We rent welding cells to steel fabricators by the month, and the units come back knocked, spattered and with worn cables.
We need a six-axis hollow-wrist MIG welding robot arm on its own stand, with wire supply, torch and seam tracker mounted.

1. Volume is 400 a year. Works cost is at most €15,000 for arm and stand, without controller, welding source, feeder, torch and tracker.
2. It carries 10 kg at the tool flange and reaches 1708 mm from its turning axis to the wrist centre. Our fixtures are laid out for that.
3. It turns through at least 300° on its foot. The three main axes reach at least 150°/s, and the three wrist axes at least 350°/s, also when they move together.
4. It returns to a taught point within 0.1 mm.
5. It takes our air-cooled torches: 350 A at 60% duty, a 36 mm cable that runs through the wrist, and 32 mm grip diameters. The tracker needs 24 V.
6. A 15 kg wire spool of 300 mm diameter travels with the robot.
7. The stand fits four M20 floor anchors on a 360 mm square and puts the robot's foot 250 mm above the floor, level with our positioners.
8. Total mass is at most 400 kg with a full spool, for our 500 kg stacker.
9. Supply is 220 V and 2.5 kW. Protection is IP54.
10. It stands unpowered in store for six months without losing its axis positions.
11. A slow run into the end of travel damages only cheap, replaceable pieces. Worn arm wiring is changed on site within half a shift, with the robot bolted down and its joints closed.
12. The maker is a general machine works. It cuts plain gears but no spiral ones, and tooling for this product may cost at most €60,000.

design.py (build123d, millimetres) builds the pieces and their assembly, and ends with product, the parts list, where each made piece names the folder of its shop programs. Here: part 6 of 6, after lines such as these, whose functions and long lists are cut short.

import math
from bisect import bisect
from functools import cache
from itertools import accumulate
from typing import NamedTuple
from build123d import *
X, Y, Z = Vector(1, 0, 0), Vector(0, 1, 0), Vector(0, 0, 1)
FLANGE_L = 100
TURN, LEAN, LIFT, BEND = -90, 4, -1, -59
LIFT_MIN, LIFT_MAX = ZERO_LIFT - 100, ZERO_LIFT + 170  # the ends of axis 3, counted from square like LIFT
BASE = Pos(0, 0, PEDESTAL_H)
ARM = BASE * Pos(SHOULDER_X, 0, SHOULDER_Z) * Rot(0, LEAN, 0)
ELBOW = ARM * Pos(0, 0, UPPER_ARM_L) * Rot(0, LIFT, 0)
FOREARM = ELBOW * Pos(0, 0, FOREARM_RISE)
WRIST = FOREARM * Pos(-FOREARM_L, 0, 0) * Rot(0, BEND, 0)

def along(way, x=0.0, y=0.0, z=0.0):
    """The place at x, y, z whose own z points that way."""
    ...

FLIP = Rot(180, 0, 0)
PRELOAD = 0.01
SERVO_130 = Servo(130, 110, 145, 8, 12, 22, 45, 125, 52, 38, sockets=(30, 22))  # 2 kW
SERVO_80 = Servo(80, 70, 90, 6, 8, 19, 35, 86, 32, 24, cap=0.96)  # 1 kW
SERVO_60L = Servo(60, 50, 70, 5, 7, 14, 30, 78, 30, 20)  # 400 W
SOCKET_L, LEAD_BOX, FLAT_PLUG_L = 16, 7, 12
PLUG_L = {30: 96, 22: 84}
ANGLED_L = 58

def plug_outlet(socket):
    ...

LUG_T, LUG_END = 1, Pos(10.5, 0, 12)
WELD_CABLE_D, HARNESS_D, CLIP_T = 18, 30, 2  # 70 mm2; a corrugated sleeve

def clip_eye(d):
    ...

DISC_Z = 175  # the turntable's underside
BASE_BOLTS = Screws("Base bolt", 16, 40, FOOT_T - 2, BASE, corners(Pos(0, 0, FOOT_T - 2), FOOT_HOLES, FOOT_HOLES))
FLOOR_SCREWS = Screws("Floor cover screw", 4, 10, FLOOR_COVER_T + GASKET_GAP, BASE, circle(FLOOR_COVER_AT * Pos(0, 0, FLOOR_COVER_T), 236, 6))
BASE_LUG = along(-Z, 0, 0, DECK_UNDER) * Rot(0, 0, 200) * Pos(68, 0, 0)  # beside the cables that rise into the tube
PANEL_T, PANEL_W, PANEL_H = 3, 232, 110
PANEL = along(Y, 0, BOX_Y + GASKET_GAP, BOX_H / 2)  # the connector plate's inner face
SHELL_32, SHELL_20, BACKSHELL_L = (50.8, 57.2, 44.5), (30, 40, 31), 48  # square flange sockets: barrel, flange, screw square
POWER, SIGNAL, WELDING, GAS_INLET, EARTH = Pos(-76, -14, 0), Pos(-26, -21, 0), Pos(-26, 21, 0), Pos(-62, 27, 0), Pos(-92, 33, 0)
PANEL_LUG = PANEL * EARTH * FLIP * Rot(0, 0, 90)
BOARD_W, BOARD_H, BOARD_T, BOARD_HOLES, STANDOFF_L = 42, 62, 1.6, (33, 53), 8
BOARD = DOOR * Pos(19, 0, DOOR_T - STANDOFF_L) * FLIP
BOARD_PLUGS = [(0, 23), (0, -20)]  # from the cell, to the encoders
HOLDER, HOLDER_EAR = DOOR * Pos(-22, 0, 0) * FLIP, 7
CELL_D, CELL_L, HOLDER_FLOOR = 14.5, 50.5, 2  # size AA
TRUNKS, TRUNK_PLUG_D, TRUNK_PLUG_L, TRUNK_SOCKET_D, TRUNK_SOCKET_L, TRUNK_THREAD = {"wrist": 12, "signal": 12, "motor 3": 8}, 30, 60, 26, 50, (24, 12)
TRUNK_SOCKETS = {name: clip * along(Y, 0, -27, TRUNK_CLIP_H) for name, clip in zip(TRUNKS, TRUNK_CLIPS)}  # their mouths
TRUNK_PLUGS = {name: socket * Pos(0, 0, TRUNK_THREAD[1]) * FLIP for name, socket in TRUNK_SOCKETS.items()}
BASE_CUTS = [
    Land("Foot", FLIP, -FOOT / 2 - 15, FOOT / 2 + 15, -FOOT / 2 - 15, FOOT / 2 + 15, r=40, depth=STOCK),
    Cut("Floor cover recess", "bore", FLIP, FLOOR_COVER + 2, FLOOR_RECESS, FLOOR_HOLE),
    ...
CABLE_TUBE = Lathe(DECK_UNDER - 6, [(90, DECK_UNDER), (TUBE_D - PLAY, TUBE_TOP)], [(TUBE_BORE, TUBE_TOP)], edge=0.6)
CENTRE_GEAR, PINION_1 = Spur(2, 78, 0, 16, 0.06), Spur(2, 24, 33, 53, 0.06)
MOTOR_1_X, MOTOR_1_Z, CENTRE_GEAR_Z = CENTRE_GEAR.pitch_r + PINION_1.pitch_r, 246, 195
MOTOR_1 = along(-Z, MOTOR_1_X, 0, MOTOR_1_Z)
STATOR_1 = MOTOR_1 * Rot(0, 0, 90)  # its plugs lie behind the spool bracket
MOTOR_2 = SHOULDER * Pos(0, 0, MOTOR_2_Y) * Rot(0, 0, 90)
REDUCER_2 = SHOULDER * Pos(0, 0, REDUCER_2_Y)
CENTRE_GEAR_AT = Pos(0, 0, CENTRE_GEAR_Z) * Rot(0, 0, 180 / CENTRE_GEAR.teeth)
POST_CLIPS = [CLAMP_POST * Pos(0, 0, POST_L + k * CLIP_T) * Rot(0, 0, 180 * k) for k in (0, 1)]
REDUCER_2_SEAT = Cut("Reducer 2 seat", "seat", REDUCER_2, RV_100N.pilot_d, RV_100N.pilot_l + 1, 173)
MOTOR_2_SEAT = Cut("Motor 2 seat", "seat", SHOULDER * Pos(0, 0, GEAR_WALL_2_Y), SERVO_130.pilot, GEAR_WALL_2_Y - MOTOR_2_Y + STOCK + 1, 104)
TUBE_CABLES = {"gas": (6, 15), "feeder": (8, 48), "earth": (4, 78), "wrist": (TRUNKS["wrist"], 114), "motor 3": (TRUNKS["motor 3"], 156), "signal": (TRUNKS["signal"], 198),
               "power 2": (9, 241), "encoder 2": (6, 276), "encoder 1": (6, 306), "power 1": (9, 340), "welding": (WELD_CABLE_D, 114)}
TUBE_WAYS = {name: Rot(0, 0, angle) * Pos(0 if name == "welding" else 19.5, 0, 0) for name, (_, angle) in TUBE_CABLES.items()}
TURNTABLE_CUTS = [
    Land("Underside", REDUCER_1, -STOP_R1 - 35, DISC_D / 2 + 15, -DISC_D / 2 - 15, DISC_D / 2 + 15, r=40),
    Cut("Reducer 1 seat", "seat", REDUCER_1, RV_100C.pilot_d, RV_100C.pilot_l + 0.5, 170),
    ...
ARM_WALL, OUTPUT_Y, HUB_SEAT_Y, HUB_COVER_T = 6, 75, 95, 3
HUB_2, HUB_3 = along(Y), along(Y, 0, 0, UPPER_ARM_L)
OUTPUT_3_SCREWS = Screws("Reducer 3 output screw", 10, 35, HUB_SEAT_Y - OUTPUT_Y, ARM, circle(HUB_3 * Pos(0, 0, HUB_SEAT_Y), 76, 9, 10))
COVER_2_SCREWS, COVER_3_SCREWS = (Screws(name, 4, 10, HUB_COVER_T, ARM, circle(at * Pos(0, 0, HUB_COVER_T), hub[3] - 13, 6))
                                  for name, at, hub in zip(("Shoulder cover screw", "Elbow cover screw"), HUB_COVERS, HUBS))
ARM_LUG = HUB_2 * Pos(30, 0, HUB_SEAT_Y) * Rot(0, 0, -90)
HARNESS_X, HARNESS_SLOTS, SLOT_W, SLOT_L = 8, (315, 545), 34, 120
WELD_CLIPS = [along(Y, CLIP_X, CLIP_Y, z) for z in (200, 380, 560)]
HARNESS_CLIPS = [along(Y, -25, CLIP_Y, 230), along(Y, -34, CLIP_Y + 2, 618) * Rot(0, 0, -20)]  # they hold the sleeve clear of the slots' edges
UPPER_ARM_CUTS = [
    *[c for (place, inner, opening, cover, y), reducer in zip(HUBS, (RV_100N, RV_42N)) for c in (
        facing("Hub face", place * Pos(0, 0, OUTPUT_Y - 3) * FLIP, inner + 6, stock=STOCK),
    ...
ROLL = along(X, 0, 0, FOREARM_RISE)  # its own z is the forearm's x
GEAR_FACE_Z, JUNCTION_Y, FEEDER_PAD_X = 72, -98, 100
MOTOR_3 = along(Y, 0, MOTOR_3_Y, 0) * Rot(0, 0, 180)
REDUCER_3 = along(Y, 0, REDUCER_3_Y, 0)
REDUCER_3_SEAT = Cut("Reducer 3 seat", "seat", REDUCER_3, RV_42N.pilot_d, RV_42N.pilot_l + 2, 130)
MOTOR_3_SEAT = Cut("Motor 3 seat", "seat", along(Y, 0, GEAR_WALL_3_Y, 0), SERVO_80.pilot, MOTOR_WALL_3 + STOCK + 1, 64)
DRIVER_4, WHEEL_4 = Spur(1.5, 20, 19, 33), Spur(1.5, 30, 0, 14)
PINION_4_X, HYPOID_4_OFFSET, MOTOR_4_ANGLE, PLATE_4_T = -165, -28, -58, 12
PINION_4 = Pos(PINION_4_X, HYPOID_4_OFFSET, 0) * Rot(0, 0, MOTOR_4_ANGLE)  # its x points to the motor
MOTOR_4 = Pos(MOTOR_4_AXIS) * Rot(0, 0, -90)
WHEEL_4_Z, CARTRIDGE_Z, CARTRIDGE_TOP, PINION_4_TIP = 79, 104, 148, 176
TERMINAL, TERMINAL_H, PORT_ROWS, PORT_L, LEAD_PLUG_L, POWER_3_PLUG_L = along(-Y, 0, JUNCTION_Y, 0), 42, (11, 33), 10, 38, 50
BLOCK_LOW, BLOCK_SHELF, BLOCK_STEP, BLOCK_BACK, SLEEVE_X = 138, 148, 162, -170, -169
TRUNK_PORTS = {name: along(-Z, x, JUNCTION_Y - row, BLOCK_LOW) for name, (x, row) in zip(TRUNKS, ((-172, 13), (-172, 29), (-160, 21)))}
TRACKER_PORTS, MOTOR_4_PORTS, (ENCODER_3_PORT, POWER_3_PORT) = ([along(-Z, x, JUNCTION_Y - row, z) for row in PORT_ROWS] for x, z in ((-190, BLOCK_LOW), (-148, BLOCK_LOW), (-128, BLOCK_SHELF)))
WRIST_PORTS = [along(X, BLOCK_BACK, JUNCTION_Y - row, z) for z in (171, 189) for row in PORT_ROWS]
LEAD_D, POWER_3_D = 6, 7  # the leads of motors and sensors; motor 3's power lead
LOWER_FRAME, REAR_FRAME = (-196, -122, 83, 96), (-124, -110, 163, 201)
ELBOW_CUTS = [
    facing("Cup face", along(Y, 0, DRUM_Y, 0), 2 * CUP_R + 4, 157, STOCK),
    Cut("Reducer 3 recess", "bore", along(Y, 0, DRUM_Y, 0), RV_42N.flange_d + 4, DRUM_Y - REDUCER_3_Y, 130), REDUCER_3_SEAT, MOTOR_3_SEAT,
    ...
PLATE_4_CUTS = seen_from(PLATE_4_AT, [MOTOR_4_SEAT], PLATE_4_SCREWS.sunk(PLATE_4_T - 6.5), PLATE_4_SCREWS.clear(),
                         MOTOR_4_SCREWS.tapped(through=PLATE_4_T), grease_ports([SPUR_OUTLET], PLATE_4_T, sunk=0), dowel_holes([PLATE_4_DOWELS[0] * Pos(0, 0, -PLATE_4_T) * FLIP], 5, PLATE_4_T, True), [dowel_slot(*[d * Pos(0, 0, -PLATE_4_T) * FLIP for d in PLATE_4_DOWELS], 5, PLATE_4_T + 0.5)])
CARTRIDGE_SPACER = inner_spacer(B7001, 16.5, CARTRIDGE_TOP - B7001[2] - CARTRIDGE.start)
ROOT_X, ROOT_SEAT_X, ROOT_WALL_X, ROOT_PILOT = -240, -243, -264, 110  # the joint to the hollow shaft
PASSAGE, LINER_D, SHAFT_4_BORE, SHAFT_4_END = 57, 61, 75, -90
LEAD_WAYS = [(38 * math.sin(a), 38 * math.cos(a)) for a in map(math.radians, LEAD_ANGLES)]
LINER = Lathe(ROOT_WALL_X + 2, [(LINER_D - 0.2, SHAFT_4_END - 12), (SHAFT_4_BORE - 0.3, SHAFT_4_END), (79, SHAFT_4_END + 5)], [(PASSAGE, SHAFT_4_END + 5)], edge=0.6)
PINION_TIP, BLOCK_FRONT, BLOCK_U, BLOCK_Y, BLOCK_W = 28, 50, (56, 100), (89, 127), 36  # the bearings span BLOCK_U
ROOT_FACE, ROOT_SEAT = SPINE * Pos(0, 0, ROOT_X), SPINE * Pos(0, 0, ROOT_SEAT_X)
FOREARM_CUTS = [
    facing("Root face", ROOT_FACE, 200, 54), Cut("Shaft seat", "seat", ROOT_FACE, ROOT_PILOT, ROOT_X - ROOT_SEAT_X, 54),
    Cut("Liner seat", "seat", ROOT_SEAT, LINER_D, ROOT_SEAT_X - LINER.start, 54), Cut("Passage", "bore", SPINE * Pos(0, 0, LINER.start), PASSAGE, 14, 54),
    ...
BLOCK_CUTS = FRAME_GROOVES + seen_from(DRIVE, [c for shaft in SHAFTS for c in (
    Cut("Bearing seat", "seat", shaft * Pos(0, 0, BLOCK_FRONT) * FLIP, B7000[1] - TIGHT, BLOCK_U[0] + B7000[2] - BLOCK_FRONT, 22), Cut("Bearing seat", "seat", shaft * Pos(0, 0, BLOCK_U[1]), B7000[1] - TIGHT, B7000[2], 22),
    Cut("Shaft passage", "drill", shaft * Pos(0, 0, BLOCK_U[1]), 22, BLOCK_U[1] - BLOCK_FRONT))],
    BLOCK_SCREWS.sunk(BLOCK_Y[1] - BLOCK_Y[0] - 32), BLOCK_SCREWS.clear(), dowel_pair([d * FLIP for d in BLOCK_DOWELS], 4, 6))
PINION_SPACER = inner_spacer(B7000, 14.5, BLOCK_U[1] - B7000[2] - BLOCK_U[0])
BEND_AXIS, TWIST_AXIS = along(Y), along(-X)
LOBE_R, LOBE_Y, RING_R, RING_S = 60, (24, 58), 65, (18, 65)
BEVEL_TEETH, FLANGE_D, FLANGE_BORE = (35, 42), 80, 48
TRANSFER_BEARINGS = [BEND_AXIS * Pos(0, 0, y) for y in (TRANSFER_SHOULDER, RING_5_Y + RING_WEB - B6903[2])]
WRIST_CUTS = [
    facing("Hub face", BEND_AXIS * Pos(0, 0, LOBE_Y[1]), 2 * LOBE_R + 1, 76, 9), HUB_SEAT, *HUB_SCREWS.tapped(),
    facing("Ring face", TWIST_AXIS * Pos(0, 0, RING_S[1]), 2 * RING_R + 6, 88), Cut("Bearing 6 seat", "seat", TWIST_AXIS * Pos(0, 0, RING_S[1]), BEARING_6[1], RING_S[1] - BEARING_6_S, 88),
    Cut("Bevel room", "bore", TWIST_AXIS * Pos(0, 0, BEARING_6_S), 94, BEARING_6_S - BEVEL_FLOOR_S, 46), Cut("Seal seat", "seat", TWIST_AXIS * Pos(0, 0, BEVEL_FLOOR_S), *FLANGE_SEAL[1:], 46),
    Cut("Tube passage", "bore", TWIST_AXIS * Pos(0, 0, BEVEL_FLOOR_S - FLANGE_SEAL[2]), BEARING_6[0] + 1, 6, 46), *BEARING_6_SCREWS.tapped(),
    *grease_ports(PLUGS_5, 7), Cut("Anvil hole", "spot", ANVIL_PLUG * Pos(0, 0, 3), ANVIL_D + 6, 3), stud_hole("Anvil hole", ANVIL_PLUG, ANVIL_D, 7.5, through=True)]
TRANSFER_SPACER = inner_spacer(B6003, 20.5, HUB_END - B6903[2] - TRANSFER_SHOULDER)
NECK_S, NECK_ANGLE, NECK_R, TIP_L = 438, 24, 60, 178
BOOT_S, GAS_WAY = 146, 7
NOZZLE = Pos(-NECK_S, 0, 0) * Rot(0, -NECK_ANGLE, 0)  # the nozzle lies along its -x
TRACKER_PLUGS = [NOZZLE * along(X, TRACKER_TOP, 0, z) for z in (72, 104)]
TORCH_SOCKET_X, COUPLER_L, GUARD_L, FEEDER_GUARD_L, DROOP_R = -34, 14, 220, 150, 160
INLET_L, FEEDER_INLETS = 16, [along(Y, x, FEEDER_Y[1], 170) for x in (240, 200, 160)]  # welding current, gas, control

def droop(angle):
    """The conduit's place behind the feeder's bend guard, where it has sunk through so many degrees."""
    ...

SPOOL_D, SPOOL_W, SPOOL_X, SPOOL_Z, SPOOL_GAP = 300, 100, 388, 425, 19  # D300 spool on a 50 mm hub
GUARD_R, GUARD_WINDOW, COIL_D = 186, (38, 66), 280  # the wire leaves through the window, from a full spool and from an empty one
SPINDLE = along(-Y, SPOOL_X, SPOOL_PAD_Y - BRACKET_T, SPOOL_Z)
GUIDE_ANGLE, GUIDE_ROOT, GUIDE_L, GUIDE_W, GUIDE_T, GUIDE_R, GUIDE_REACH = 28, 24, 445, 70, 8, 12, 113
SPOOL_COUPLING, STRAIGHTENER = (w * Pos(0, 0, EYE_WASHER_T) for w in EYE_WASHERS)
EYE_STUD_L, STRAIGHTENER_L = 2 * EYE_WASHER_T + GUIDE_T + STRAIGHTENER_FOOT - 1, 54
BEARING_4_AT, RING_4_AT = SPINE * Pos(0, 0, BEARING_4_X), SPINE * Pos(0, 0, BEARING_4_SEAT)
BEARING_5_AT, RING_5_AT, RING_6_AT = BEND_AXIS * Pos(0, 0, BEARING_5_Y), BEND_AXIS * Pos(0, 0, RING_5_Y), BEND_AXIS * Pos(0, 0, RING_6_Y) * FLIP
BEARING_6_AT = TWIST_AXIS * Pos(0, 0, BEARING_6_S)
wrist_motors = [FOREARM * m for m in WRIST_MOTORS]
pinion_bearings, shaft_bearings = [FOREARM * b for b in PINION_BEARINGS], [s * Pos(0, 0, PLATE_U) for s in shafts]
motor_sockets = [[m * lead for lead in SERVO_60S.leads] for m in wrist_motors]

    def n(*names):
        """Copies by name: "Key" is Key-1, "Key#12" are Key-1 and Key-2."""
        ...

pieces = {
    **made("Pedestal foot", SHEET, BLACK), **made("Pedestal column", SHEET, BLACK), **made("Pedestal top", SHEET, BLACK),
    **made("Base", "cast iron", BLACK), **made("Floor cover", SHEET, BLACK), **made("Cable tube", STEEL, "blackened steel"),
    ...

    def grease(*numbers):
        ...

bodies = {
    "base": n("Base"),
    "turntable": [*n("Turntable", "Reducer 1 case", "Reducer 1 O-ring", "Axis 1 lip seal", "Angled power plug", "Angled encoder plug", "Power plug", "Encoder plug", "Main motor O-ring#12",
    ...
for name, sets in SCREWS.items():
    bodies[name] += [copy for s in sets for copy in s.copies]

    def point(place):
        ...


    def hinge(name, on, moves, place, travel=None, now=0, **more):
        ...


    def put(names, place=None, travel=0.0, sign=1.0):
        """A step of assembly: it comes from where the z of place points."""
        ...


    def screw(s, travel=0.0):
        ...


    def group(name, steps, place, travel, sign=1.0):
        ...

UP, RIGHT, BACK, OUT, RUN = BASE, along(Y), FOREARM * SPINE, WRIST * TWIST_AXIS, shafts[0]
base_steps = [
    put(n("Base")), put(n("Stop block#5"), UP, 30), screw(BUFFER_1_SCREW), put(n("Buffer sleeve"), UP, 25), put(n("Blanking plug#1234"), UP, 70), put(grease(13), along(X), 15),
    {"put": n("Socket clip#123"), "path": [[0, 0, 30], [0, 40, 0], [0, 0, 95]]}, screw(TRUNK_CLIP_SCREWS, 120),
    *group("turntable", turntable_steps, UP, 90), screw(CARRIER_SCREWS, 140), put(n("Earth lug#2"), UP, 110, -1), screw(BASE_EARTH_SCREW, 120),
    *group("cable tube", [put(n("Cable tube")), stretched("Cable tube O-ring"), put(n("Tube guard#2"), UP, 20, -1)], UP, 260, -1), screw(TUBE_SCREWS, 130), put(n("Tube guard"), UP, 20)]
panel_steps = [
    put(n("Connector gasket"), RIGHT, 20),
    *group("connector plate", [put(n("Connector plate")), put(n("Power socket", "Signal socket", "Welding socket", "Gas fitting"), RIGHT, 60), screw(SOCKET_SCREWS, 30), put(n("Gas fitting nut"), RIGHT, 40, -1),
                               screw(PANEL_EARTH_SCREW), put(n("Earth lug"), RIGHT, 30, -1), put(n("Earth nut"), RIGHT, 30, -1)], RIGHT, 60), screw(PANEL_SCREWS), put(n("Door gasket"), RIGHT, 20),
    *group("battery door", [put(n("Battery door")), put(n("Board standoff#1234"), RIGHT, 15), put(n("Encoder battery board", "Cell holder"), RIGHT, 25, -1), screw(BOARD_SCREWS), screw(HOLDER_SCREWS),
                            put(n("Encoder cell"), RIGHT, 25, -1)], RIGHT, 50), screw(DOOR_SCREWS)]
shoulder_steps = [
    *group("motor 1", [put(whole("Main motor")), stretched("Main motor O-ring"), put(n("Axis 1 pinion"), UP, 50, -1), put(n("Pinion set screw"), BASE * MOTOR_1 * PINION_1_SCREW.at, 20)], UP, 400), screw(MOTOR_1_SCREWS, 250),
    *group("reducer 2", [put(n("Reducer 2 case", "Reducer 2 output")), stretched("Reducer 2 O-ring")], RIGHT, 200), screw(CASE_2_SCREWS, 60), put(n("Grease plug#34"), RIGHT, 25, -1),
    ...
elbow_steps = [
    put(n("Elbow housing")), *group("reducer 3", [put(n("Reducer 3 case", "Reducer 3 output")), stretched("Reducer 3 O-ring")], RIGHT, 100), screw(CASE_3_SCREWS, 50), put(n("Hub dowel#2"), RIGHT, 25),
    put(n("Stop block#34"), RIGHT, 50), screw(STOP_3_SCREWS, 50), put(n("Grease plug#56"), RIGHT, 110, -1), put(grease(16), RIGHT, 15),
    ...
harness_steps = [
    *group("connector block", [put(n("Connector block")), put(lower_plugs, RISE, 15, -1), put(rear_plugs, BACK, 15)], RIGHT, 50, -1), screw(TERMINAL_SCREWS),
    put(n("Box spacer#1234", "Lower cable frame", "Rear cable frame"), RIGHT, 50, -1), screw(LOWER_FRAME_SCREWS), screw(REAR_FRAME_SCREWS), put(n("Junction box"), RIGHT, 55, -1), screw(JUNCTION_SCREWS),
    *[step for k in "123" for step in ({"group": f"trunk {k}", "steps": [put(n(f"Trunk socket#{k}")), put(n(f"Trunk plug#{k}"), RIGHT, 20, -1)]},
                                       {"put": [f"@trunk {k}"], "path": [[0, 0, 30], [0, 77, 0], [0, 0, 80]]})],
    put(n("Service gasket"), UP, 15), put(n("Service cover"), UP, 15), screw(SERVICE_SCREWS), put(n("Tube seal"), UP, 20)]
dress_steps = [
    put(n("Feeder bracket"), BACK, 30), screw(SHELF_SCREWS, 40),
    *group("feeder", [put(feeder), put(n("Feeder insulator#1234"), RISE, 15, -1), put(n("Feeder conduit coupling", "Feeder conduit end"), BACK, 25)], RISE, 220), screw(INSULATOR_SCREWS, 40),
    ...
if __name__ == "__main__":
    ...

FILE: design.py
    # Electrics. The controller and the welding source stand in cabinets of their own, and their cables end at the connector plate.
    #   Motors: six servo drivers on a 310 V DC link, from 220 V 2.5 kVA mains; the stop button on the pendant opens their contactor and the brake supply.
    #     Axes 1 and 2: 10 A rated, 30 A peak, 4 x 1.5 mm2 each, power socket to the motor's plug.
    #     Axis 3: 5.5 A, 17 A peak, 4 x 1 mm2: two 13 A poles a phase at the power socket, a trunk of its own with 23 A poles, the M17 plug of 20 A at the connector block.
    #     Axis 4: 2.8 A, 8.4 A peak, 4 x 0.5 mm2, M12 plug of 12 A. Axes 5 and 6: 1.6 A, 4.8 A peak, 4 x 0.3 mm2 each, M12 plugs of 8 A.
    #     These three run on 13 A poles and in the wrist trunk to the connector block in the junction box, and on in their own leads.
    #     The power socket's 35 A poles are for axes 1 and 2 and earth; of its 13 A poles, 6 are for axis 3, 9 for axes 4 to 6, 7 for the brakes and 6 for the feeder.
    #   Brakes: 24 V 3.2 A from the controller's brake supply, one switched output a motor (0.9, 0.9, 0.5, 0.3, 0.3, 0.3 A). Those of axes 3 to 6 run in the wrist trunk.
    #     Motors 3 and 4 have their two brake cores in the encoder lead, and the others in the power lead.
    #   Encoders: 5 V 0.6 A and one RS-485 pair each from its driver, through the signal socket; 3.6 V 0.3 mA from the battery board keeps their turn count.
    #   Seam tracker: 24 V 0.5 A and Ethernet, signal socket, signal trunk, connector block, two green leads.
    #   Wire feeder and gas valve: 24 V 5 A from the welding source, power socket, control lead.
    #   Welding current: 350 A at 31.5 V and 60% duty (271 A rms, 20 W/m), welding socket, 70 mm2 cable with 105 C insulation, feeder, torch cable; it returns through the work.
    #     The cable tube is a third full, and gives its heat to the base. Feeder, torch, spool, conduit and straightener are insulated from the robot.
    #   Earth: from the power socket's leading pin to lugs on the connector plate, the base and the upper arm, and by the fourth core to each motor's frame,
    #     which earths turntable, elbow and forearm. The paint is masked under the lugs.
    def cable(d, finish, *stretches):
        """Each stretch is a body, its frame and points; a fourth value of a point is the cable's direction there."""
        stops = [(name, (frame * Pos(p[:3])).position, (frame * Pos(p[3])).position - frame.position if p[3:] else None) for name, frame, *points in stretches for p in points]
        through = []
        for k, (name, at, heading) in enumerate(stops):
            if heading is None:
                behind, ahead = at - stops[k - 1][1], stops[k + 1][1] - at
                heading = behind * (ahead.length / behind.length) + ahead * (behind.length / ahead.length)
            through.append([name, [round(v, 2) for v in at], [round(v, 4) for v in heading.normalized()]])
        return {"d": d, "finish": finish, "through": through}

    def end(place, out=0.0, sign=-1):
        """A cable's end on a plug that points along the z of place."""
        return (*(place * Pos(0, 0, out)).position, Plane(place).z_dir * sign)

    def riser(start, name, *points):
        """From its gland or plug in the connector box through the base, up the cable tube and through the tube seal. It is free to twist from there to the clamp post or its plug,
        so that 540 mm or more take the turn of axis 1, which is not drawn"""
        x, y, _ = TUBE_WAYS[name].position
        low = 30 + y / 2
        r = max(3.5 * TUBE_CABLES[name][0], CABLE_TUBE.start - low)
        bend = [(x, y + r - r * math.sin(a), low + r - r * math.cos(a), (0, -math.cos(a), math.sin(a))) for a in map(math.radians, (0, 45, 90))]
        return [("base", BASE, start, *[(x - 14, 160, low)] * (name not in TRUNKS)), ("turntable", BASE, *bend, (x, y, MOTOR_1_Z + 1, Z), *points)]

    def gland(inlet):
        return end(PANEL * inlet, PANEL_T - BACKSHELL_L)

    def rising(name, inlet, points, *stretches, finish="black rubber"):
        return cable(TUBE_CABLES[name][0], finish, *riser(gland(inlet), name, *points), *stretches)

    def eye(clip, d, sign=1):
        return end(clip * clip_eye(d), 0, sign)

    def shoulder_loop(k):
        """A sleeve from its clip on the clamp post round the shoulder."""
        clip = POST_CLIPS[1 - k]
        return eye(clip * Pos(0, 12 - 24 * k, 0), HARNESS_D, 2 * k - 1), eye(clip * Pos(0, 24 * k - 12, 0), HARNESS_D, 2 * k - 1)

    # The harness has 890 mm free between the clamp post and the upper arm, and bends at R105 (3.5 diameters) or more over all of axis 2
    arm_sleeve = [("turntable", BASE, *shoulder_loop(0), (-72, 207, 288), (-125, 249, 250), (-224, 255, 236), (-317, 225, 302), (-322, 208, 433), (-261, 201, 521)),
                  ("upper arm", ARM, (-26, 183, 120), eye(HARNESS_CLIPS[0], HARNESS_D, -1), (HARNESS_X, 135, 362), (HARNESS_X, 128, 425, Z), (9, 136, 485), eye(HARNESS_CLIPS[1], HARNESS_D, -1), (-86, 199, 736))]
    wrapped = [(-284, 182, 18, (-1, -0.2, -0.05)), (-402, 101, 19), (-417, 54, 15), (-372, -62, -14, (0.75, -0.6, -0.3))]
    arm_sleeve += [("elbow", ELBOW, (-182, 193, 34), *wrapped, (-285, -99, -34), (-210, -113, -5))]
    weld_sleeve = [("turntable", BASE, *shoulder_loop(1), (2, 206, 303), (-55, 279, 264), (-145, 303, 251), (-229, 290, 290), (-267, 270, 375), (-254, 253, 458)), ("upper arm", ARM, (-30, 240, 50, (0.75, -0.25, 0.6)))]

    def trunk(name, *points):
        """Inside a sleeve, the cables are drawn on its centre line"""
        return cable(TRUNKS[name], CORD_BLACK, *riser(end(TRUNK_PLUGS[name], TRUNK_PLUG_L, 1), name, *points), *arm_sleeve, ("elbow", ELBOW, end(TRUNK_PORTS[name], BLOCK_LOW - LOWER_FRAME[2]), end(TRUNK_PORTS[name], 2 * PORT_L)))

    def pigtail(name, inlet, *points):
        """From the connector plate to a trunk's socket, with slack to lift the socket into the service window."""
        return cable(TRUNKS[name], CORD_BLACK, ("base", BASE, gland(inlet), *points, end(TRUNK_SOCKETS[name], TRUNK_SOCKET_L)))

    def plugged(port, plug_l=LEAD_PLUG_L):
        """Through the lower frame into a plug."""
        return end(port, port.position.Z - LOWER_FRAME[2] + 4), end(port, plug_l)

    def wrist_lead(k, port, socket, side, out, *loop):
        """From the connector block between hollow shaft and liner to motor 5 or 6. Its loop lets the motors be drawn out until their plugs are in reach."""
        (y, z), gap = LEAD_WAYS[k], (SHAFT_4_BORE + LINER_D) / 4 / math.hypot(*LEAD_WAYS[k])
        return cable(LEAD_D, CORD_BLACK, ("elbow", ELBOW, end(port, LEAD_PLUG_L, 1), end(port, 68, 1), *out),
                     ("forearm", FOREARM, (LINER.end, gap * y, gap * z, -X), (ROOT_SEAT_X + 24, gap * y, gap * z, -X), (ROOT_SEAT_X, y, z, -X), (ROOT_WALL_X + 2, y, z, -X), *loop,
                      end(FOREARM.inverse() * socket * along(X * side, side * FLAT_PLUG_L, 0, LEAD_BOX / 2))))

    def tracker_lead(k):
        y = -36 - 8 * k
        return cable(LEAD_D, "#2c4a34 rubber", ("flange", WRIST, end(TRACKER_PLUGS[k], 56, 1), (-356 - 6 * k, -26, 86 + 16 * k), (-372, y - 4, 16)),
                     ("forearm", FOREARM, (-936, y, -462 - 6 * k), (-795, y, -526 - 9 * k), (-646 + 6 * k, y, -476), (-578 + 8 * k, y, -336), (-570, y, -66), (-535, y, -30), (-499, y, -64), (-480 + 7 * k, y, -160)),
                     ("elbow", ELBOW, (-500, y, -85), (-468, y - 10, -118), (-400, y - 25, -50), (-325, y - 75, -28), (-250, -132 - 7 * k, -8), (-203, -122 - 12 * k, 32), *plugged(TRACKER_PORTS[k])))

    CORD_BLACK = "black rubber"
    EARTH_GREEN = "#7aa82a plastic"
    plugs_1 = [end(STATOR_1 * lead * Pos(0, 0, 4) * plug_outlet(d), ANGLED_L) for lead, d in zip(SERVO_130.leads, SERVO_130.sockets)]
    plugs_2 = [end(MOTOR_2 * lead, 4 + PLUG_L[d]) for lead, d in zip(SERVO_130.leads, SERVO_130.sockets)]
    wire_off = SPINDLE * Rot(0, 0, GUIDE_ANGLE + math.degrees(math.acos(COIL_D / 2 / (GUIDE_L - STRAIGHTENER_L)))) * along(-Y, COIL_D / 2 + 0.6, 0, SPOOL_GAP + SPOOL_W / 2)
    cables = [
        rising("power 1", POWER * Pos(7, 7, 0), [(7, -39, 304), (-14, -91, 362), plugs_1[0]]),
        rising("encoder 1", SIGNAL * Pos(4, 6, 0), [(-4, -41, 305), (-7, -76, 402), plugs_1[1]]),
        rising("power 2", POWER * Pos(-5, 9, 0), [(-20, -50, 290), (-52, -113, 273), (-112, -178, 245), (-161, -212, 269), plugs_2[0]]),
        rising("encoder 2", SIGNAL * Pos(-4, 6, 0), [(-9, -52, 280), (-48, -120, 256), (-115, -215, 240), (-164, -256, 280), plugs_2[1]]),
        cable(HARNESS_D, CORD_BLACK, *arm_sleeve, ("elbow", ELBOW, (SLEEVE_X, JUNCTION_Y - TERMINAL_H / 2, LOWER_FRAME[2] - 5, Z))),  # the harness's sleeve
        cable(40, CORD_BLACK, ("elbow", ELBOW, *wrapped)),  # its wrap against chafing
        trunk("signal", (-28, 22, 303)), trunk("wrist", (-27, 30, 301)), trunk("motor 3", (-29, 29, 301)),
        pigtail("wrist", POWER * Pos(0, -10, 0), (-62, 344, 75), (-28, 328, 57, (0.9, 0, -0.5)), (5, 313, 39)),
        pigtail("signal", SIGNAL * Pos(0, -4, 0), (-15, 346, 76), (14, 328, 58, (0.8, -0.1, -0.5)), (42, 311, 39)),
        pigtail("motor 3", POWER * Pos(-11, -6, 0), (-73, 345, 64), (1, 344, 30), (74, 316, 30)),
        cable(HARNESS_D, CORD_BLACK, *weld_sleeve),
        # Between the top clip and the feeder, the welding cable has a loop of 600 mm and the feeder's lead one of 580, which stay slack over all of axis 3
        rising("welding", WELDING, [(4, 22, 298)], *weld_sleeve, ("upper arm", ARM, (38, 202, 103), *[eye(c, WELD_CABLE_D, -1) for c in WELD_CLIPS], (60, 240, 725)),
               ("elbow", ELBOW, (165, 260, 125), (235, 180, 165), end(FEEDER_INLETS[0], INLET_L))),
        rising("feeder", POWER * Pos(12, -3, 0), [(33, 52, 315), (48, 160, 319), (14, 285, 256), (-135, 332, 181), (-284, 299, 260), (-345, 271, 395), (-305, 263, 505)],
               ("upper arm", ARM, (-30, 250, 120), (49, 214, 196), (69, 192, 300), (69, 192, 540), (90, 220, 720)), ("elbow", ELBOW, (115, 245, 160), (160, 145, 200), end(FEEDER_INLETS[2], INLET_L))),
        # The gas hose is 1.75 m long above the tube seal. Drawn over the shoulder drum, with the arm reaching down to the floor, it needs 1.57 m
        rising("gas", GAS_INLET * Pos(0, 0, BACKSHELL_L - 28), [(27, 31, 359), (70, 186, 350), (191, 286, 285), (290, 338, 328), (333, 347, 514)], ("upper arm", ARM, (423, 257, 383)),
               ("elbow", ELBOW, (314, 144, -7), (202, 76, 168), end(FEEDER_INLETS[1], INLET_L)), finish="#c8b030 rubber"),
        cable(POWER_3_D, CORD_BLACK, ("elbow", ELBOW, end(MOTOR_3 * SERVO_80.leads[0], LEAD_BOX, 1), (-102, -116, 16), *plugged(POWER_3_PORT, POWER_3_PLUG_L))),
        cable(LEAD_D, CORD_BLACK, ("elbow", ELBOW, end(MOTOR_3 * SERVO_80.leads[1], LEAD_BOX, 1), (-110, -136, 9), *plugged(ENCODER_3_PORT))),
        cable(LEAD_D, CORD_BLACK, ("elbow", ELBOW, end(MOTOR_4 * SERVO_60L.leads[0], LEAD_BOX, 1), (-146, -126, 14), *plugged(MOTOR_4_PORTS[0]))),
        cable(LEAD_D, CORD_BLACK, ("elbow", ELBOW, end(MOTOR_4 * SERVO_60L.leads[1], LEAD_BOX, 1), (-142, -133, -32), *plugged(MOTOR_4_PORTS[1]))),
        # Behind the elbow these four leads have 270, 290, 305 and 325 mm free. Wound round the torch cable at the worse end of axis 4, with bends of R18, they need 225, 255, 257 and 285
        wrist_lead(0, WRIST_PORTS[2], motor_sockets[1][1], 1, ((-57, -103, 177), (-34, -94, 171), (3, -66, 177), (-11, -31, 230), (-46, -20, 246)),
                   (-292, -49, 38), (-283, -72, 31), (-271, -80, 8), (-295, -68, -25), (-327, -62, 5), (-327, -62, 9)),
        wrist_lead(1, WRIST_PORTS[3], motor_sockets[1][0], 1, ((-58, -125, 182), (-20, -107, 176), (9, -74, 189), (0, -36, 229), (-40, -13, 250)),
                   (-300, -48, 58), (-303, -53, 67), (-316, -58, 91), (-365, -53, 100), (-374, -61, 58), (-358, -55, 42)),
        wrist_lead(2, WRIST_PORTS[0], motor_sockets[0][1], -1, ((-57, -98, 158), (-32, -84, 152), (-2, -63, 160), (11, -37, 221), (-26, -12, 252), (-60, 2, 254)),
                   (-294, 39, 47), (-281, 65, 41), (-269, 74, 21), (-286, 78, -14), (-328, 95, 8), (-314, 97, 42)),
        wrist_lead(3, WRIST_PORTS[1], motor_sockets[0][0], -1, ((-56, -118, 160), (-28, -94, 155), (-5, -64, 167), (10, -37, 205), (1, -14, 251), (-63, 14, 251)),
                   (-292, 41, 35), (-292, 61, 22), (-288, 72, -14), (-307, 82, -35), (-336, 98, -17), (-336, 93, 33)),
        tracker_lead(0), tracker_lead(1),
        cable(36, CORD_BLACK, ("elbow", ELBOW, end(ROLL, TORCH_SOCKET_X)), ("forearm", FOREARM, (-270, 0, 0, -X), (-430, 0, -8, -X), (-560, 0, 20), (-680, 0, 54, -X)), ("wrist", WRIST, (-6, 0, 0, -X)), ("flange", WRIST, (-BOOT_S, 0, 0, -X))),
        cable(44, CORD_BLACK, ("forearm", FOREARM, (-496, 0, 1, (-1, 0, 0.24)), (-536, 0, 11, (-1, 0, 0.3)))),  # its cuff at the forearm's waist
        cable(3, CORD_BLACK, ("flange", WRIST, (-208, 0, 14, Z), (-232, 0, 50), (-275, 0, 72, (-1, 0, 0.2)), (-310, 0, 74, (-1, 0, -0.1)), (-342, 0, 60), (-354, 0, 24, -Z))),  # touch sensing
        cable(7, "white plastic", ("flange", WRIST, (-275, 0, 72, (-1, 0, 0.2)), (-310, 0, 74, (-1, 0, -0.1)))),  # its connector
        # The wire conduit is 2.55 m long and bends at R160 or more. Its ends are 2.15 m apart with axis 2 at 90 degrees, and 2.46 m at most
        cable(12, CORD_BLACK, ("turntable", BASE, end(SPOOL_COUPLING, COUPLER_L + GUARD_L, 1), (1271, -135, 786), (1580, 453, 790)),
              ("elbow", ELBOW, (1183, 312, -81), end(droop(54)), end(droop(0)))),
        *[cable(d, CORD_BLACK, ("elbow", ELBOW, end(droop(angle)), end(droop(0)))) for d, angle in ((22, 24), (19, 40), (15, 54))],  # the guard's soft tail
        cable(1.2, "copper", ("turntable", BASE, end(wire_off, 0, 1), end(STRAIGHTENER, STRAIGHTENER_L + 10), end(SPOOL_COUPLING, -EYE_STUD_L, 1))),  # the welding wire, from the coil into the conduit

        cable(3, EARTH_GREEN, ("base", BASE, end(PANEL * POWER * Pos(-13, 4, PANEL_T - BACKSHELL_L) * FLIP, 0, 1), (-90, 364, 53), end(PANEL_LUG * LUG_END, 32), end(PANEL_LUG * LUG_END))),
        cable(3, EARTH_GREEN, ("base", BASE, end(PANEL * POWER * Pos(-10, -11, PANEL_T - BACKSHELL_L) * FLIP, 0, 1), (-98, 250, 70), (-102, 110, 50), (-100, -20, 40), (-68, -62, 38), (-50, -30, 42), end(BASE_LUG * LUG_END))),  # its slack lets the connector plate come 200 off
        rising("earth", POWER * Pos(-14, 9, 0), [(23, 50, 336), (-12, 105, 355), (-72, 190, 326), (-188, 238, 200), (-329, 228, 269), (-379, 212, 398), (-315, 208, 508)],  # the upper arm's earth
               ("upper arm", ARM, (-91, 186, 130), (-66, 170, 240), (-20, 162, 273), (1, 149, 272), (18, 130, 225), (22, 122, 130), (30, 129, 42), end(ARM_LUG * LUG_END)), finish="#2c4a34 rubber"),
        cable(3, "red plastic", ("base", BASE, end(HOLDER * Pos(0, 27, HOLDER_FLOOR + 10), 0, 1), (45, 392, 84), end(BOARD * Pos(*BOARD_PLUGS[0], BOARD_T), 7))),
        cable(3, "red plastic", ("base", BASE, end(BOARD * Pos(*BOARD_PLUGS[1], BOARD_T), 7, 1), (40, 372, 50), (0, 356, 72), end(PANEL * SIGNAL * Pos(9, 0, PANEL_T - BACKSHELL_L) * FLIP)))]

    def drive(joint, name, k, rated, peak, speed, **more):
        return {"joint": joint, "by": n(f"{name} stator#{k}", f"{name} rotor#{k}"), "rated": rated, "peak": peak, "speed": speed, "brake": True, **more}

    def geared(follows, leads, ratio, *between, **more):
        return {"follows": follows, "drive": leads, "ratio": ratio, "between": n(*between), **more}

    def drawing(datum, cuts, reducer=None, motor=None, in_line=0.0):
        """Seats and dowel holes are H7 and closely placed. A reducer's seat is datum B, and the axis of its motor's seat lies in a zone of diameter in_line about its own."""
        middle = lambda c, r=0: point(c.at * Pos(r, 0, -c.depth / 2))
        place = lambda c: {} if c is reducer else {"position": in_line if c is motor else 0.08 if c.d <= 100 else 0.12}
        fits = [{"at": middle(c), "d": c.d, "size": "H7", **place(c)} for c in cuts if c.kind in ("seat", "ream")]
        return {"general": "ISO 2768-mK", "datums": [point(datum), *([middle(reducer, reducer.d / 2)] if reducer else [])], "features": fits}

    def matched(spacer):
        r = spacer.inside[0][0] / 2 + 1
        return {"general": "ISO 2768-mK", "datums": [[r, 0, spacer.start]], "features": [{"at": [r, 0, spacer.end], "place": PRELOAD / 2}]}

    def joined(how, *pairs):
        return [[*n(a), *n(b), how] for a, b in pairs]

    # Not drawn: grease; the liquid gasket on reducer faces, roller bearing rings and the motor 4 plate; the ties of the loose cables;
    # the levelling shims under the base; the stuck-on zero marks
    product = {
        "name": "Six-axis hollow-wrist MIG welding robot arm, 10 kg, 1708 mm",
        "yearly": 400,
        "pieces": pieces,
        "bodies": bodies,
        "joins": [
            *joined("weld", ("Pedestal column", "Pedestal foot"), ("Pedestal top", "Pedestal column")),  # MIG fillets all round
            # the dowels are light drive fits, m6 in H7, shut in by the piece that they locate
            *joined("press", *[(f"Base dowel#{k}", "Pedestal top") for k in "12"], ("Hub dowel", "Reducer 2 output"), ("Hub dowel#2", "Reducer 3 output"), *[(f"Plate dowel#{k}", "Elbow housing") for k in "12"],
                    *[(f"{use} dowel#{k}", "Forearm") for use in ("Block", "Foot") for k in "12"], *[(f"Foot dowel#{k}", "Motor foot") for k in "34"], ("Root dowel", "Hollow shaft"), ("Flange dowel", "Tool flange"),
                    *[(f"Holder dowel#{k}", "Torch adapter" if k < 3 else "Holder arm") for k in range(1, 5)], *[(f"Torch pin#{k}", f"Clamp saddle#{k}") for k in "12"], *[(f"Board standoff#{k}", "Battery door") for k in "1234"],
                    ("Axis 1 lip seal", "Turntable"), ("Axis 4 front lip seal", "Seal ring"), ("Axis 4 rear lip seal", "Rear cover"), ("Axis 5 lip seal", "Forearm"), ("Axis 6 lip seal", "Bearing cover"),
                    ("Axis 6 rear lip seal", "Wrist housing"), *[(f"Pinion lip seal#{k}", "Pinion block") for k in "12"], ("Centre bearing inner ring", "Centre gear"), ("Transfer hub", "Transfer shaft"),
                    *[(f"Cartridge bearing outer ring#{k}", "Pinion cartridge") for k in "12"], ("Bevel bearing outer ring", "Wrist hub"), ("Transfer bearing outer ring", "Wrist hub"),
                    *[(f"Pinion bearing outer ring#{k}", "Pinion block") for k in "1234"], *[(f"Shaft bearing outer ring#{k}", "Wrist motor plate") for k in "12"],
                    *[(f"Buffer sleeve#{k}", f"Stop block#{k + 4}") for k in range(1, 5)], *[(f"Blanking plug#{k}", "Base" if k < 5 else "Turntable") for k in range(1, 8)],
                    *[(f"Lead grommet#{k}", "Forearm") for k in "1234"], *[(f"Tube guard#{k}", "Cable tube") for k in "12"],
                    *[(f"{at} conduit end", f"{at} conduit coupling") for at in ("Spool", "Feeder")]),
            *joined("clamp", *[(f"Shaft coupling#{k}", f"{shaft}#{k}") for k in "12" for shaft in ("Drive shaft", "Wrist hypoid pinion")], ("Clamp cap", "Torch insulating sleeve"), ("Clamp cap#2", "Torch neck nut")),
            # the feeder is sold whole, with a stuck-on panel and a knob on an encoder's shaft, which is drawn as part of the case
            *joined("glue", ("Feeder panel", "Feeder case")), *joined("press", ("Feeder knob", "Feeder case")),
            *joined("snap", ("Encoder cell", "Cell holder"), *[(f"Trunk socket#{k}", f"Socket clip#{k}") for k in "123"], *[(f"Motor {4 + k} plug#{j}", f"Wrist motor {part}#{k}") for k in (1, 2) for j, part in ((1, "stator"), (2, "encoder"))])],
        "joints": [  # the ranges are the bare robot's; where links or the welding dress would meet, the controller stops short of them
            hinge("axis 1", "base", "turntable", BASE * Pos(0, 0, DISC_Z), (-170, 170), TURN),
            hinge("axis 2", "turntable", "upper arm", ARM * along(-Y, 0, OUTPUT_Y, 0), (-85, 150), -LEAN),
            hinge("axis 3", "upper arm", "elbow", ELBOW * along(Y, 0, OUTPUT_Y, 0), (LIFT_MIN, LIFT_MAX), LIFT),
            hinge("axis 4", "elbow", "forearm", FOREARM * BEARING_4_AT, (-155, 155)),
            hinge("axis 5", "forearm", "wrist", WRIST * BEARING_5_AT, (-120, 120), BEND),
            hinge("axis 6", "wrist", "flange", WRIST * BEARING_6_AT, (-360, 360)),
            hinge("centre gear", "turntable", "centre gear", BASE * CENTRE_GEAR_AT), hinge("rotor 1", "turntable", "rotor 1", BASE * MOTOR_1 * FLIP),
            hinge("rotor 2", "turntable", "rotor 2", BASE * MOTOR_2), hinge("rotor 3", "elbow", "rotor 3", ELBOW * MOTOR_3),
            hinge("pinion 4", "elbow", "pinion 4", ELBOW * PINION_4 * Pos(0, 0, CARTRIDGE_Z)), hinge("rotor 4", "elbow", "rotor 4", ELBOW * MOTOR_4),
            hinge("shaft 5", "forearm", "shaft 5", pinion_bearings[0]), hinge("rotor 5", "forearm", "rotor 5", wrist_motors[0] * FLIP),
            hinge("transfer", "wrist", "transfer", WRIST * TRANSFER_BEARINGS[0]),
            hinge("shaft 6", "forearm", "shaft 6", pinion_bearings[2]), hinge("rotor 6", "forearm", "rotor 6", wrist_motors[1] * FLIP),
            hinge("spool", "turntable", "spool", BASE * SPINDLE, holds_by=n("Spool hub", "Spool spindle"))],
        "couples": [
            geared("centre gear", "axis 1", -36.75, "Reducer 1 input", "Reducer 1 carrier", unit=True),
            geared("rotor 1", "centre gear", -CENTRE_GEAR.teeth / PINION_1.teeth, "Axis 1 pinion", "Centre gear"),
            geared("rotor 2", "axis 2", -141, "Reducer 2 input gear", "Reducer 2 output", unit=True),
            geared("rotor 3", "axis 3", -126, "Reducer 3 input gear", "Reducer 3 output", unit=True),
            geared("pinion 4", "axis 4", 40, "Hypoid pinion 4", "Hypoid ring 4", unit=True),
            geared("rotor 4", "pinion 4", -WHEEL_4.teeth / DRIVER_4.teeth, "Axis 4 driver gear", "Axis 4 wheel"),
            geared("shaft 5", "axis 5", 30, "Wrist hypoid pinion", "Wrist hypoid ring", unit=True),
            {"follows": "rotor 5", "drive": "shaft 5", "between": n("Motor pulley", "Axis 5 pulley"), "belt": "Axis 5 belt-1"},
            geared("transfer", "axis 6", -BEVEL_TEETH[1] / BEVEL_TEETH[0], "Bevel pinion", "Bevel ring", unit=True),
            geared("shaft 6", "transfer", -30, "Wrist hypoid pinion#2", "Wrist hypoid ring#2", unit=True),  # it turns with axis 5 as well, which the controller cancels
            {"follows": "rotor 6", "drive": "shaft 6", "between": n("Motor pulley#2", "Axis 6 pulley"), "belt": "Axis 6 belt-1"}],
        "drives": [  # the lesser of the reducer's rating and of motor x ratio x efficiency (0.8 cycloidal, 0.65 to 0.75 hypoid)
            drive("axis 1", "Main motor", 1, 735, 2190, 210), drive("axis 2", "Main motor", 2, 868, 2500, 170), drive("axis 3", "Motor 3", 1, 322, 960, 220),
            drive("axis 4", "Motor 4", 1, 50, 150, 430), drive("axis 5", "Wrist motor", 1, 28, 80, 450), drive("axis 6", "Wrist motor", 2, 17, 50, 720, **{"with": "axis 5"})],
        "tools": [{"on": "Tool flange-1", "at": point(OUT * Pos(0, 0, FLANGE_L)), "payload_kg": 10}],
        "cables": cables,
        # The cables of motors 1 and 2, feeder, welding current, gas and earth come with their sockets on the connector plate. They are drawn up the cable tube from
        # behind, with the base on its stand, and get their motor plugs above it. The arm harness goes the other way, when the elbow is on: the block stays
        # at the elbow, and one plug after another goes down through the upper arm's slots and the tube to the service cover. Its slit sleeves, the tube seal and the clips
        # close round it afterwards, so a worn harness is changed on the standing robot. Each lead is laid before its frame or cover.
        "order": [
            put(n("Pedestal foot")), put(n("Pedestal column"), UP, 20), put(n("Pedestal top"), UP, 20), put(n("Base dowel#12"), UP, 25),
            *group("base", [*base_steps, put(n("Floor gasket"), UP, 20, -1), put(n("Floor cover"), UP, 20, -1), screw(FLOOR_SCREWS, 25)], UP, 30), screw(BASE_BOLTS), *panel_steps, *shoulder_steps,
            *group("elbow", elbow_steps, RIGHT, 120, -1), screw(OUTPUT_3_SCREWS, 110), put(grease(15), RIGHT, 80), put(n("Elbow cover"), RIGHT, 20), screw(COVER_3_SCREWS), *harness_steps, *dress_steps],
        "show": [
            {"move": {"axis 1": 25, "axis 2": 32, "axis 3": -8, "axis 5": 8}, "seconds": 1.2},
            {"move": {"axis 1": -15, "axis 2": 36, "axis 3": -2, "axis 4": 20, "axis 6": -40, "spool": 90}, "seconds": 2, "steady": True},
            {"move": {"axis 1": 70, "axis 2": 10, "axis 3": 15, "axis 4": -80, "axis 5": 110, "axis 6": 180}, "seconds": 1.5},
            {"move": {"axis 1": 0, "axis 2": 0, "axis 3": 0, "axis 4": 0, "axis 5": -15, "axis 6": 0}, "seconds": 1.5}],
        "tolerances": {
            "Turntable": drawing(REDUCER_2 * Pos(100, 0, 0), TURNTABLE_CUTS, REDUCER_2_SEAT, MOTOR_2_SEAT, 0.03), "Upper arm": drawing(HUB_2 * Pos(90, 0, OUTPUT_Y - 3), UPPER_ARM_CUTS),
            "Elbow housing": drawing(REDUCER_3 * Pos(75, 0, 0), ELBOW_CUTS, REDUCER_3_SEAT, MOTOR_3_SEAT, 0.04), "Forearm": drawing(ROOT_FACE * Pos(75, 0, 0), FOREARM_CUTS), "Base": drawing(Pos(0, 160, 0), BASE_CUTS),
            "Wrist housing": drawing(BEND_AXIS * Pos(0, 55, LOBE_Y[1]), WRIST_CUTS), "Motor 4 plate": drawing(Pos(-190, -40, PLATE_4_T), PLATE_4_CUTS), "Pinion block": drawing(Pos(70, BLOCK_Y[0], 15), BLOCK_CUTS),
            "Pinion spacer": matched(PINION_SPACER), "Cartridge spacer": matched(CARTRIDGE_SPACER), "Transfer spacer": matched(TRANSFER_SPACER)},
        "stands": False, "mounted": n("Pedestal foot"),
        "spec": {"grams": 347000, "volts": 220, "watts": 2500, "ip": 54,
                 # one gas way: inlet, hose, the feeder's valve, torch cable, nozzle; the hose, valve and cable are sold with their bores, which are not drawn
                 "flows": [{"of": "argon", "bar": 3, "in": point(BASE * PANEL * GAS_INLET * Pos(0, 0, 25)), "out": point(BASE * PANEL * GAS_INLET * Pos(0, 0, -23)), "bore": 4},
                           {"of": "argon", "bar": 0.2, "in": point(OUT * Pos(0, 0, BOOT_S + 2)), "out": point(WRIST * NOZZLE * Pos(2 - TIP_L, 5.4, 0)), "bore": 1.5}]}}
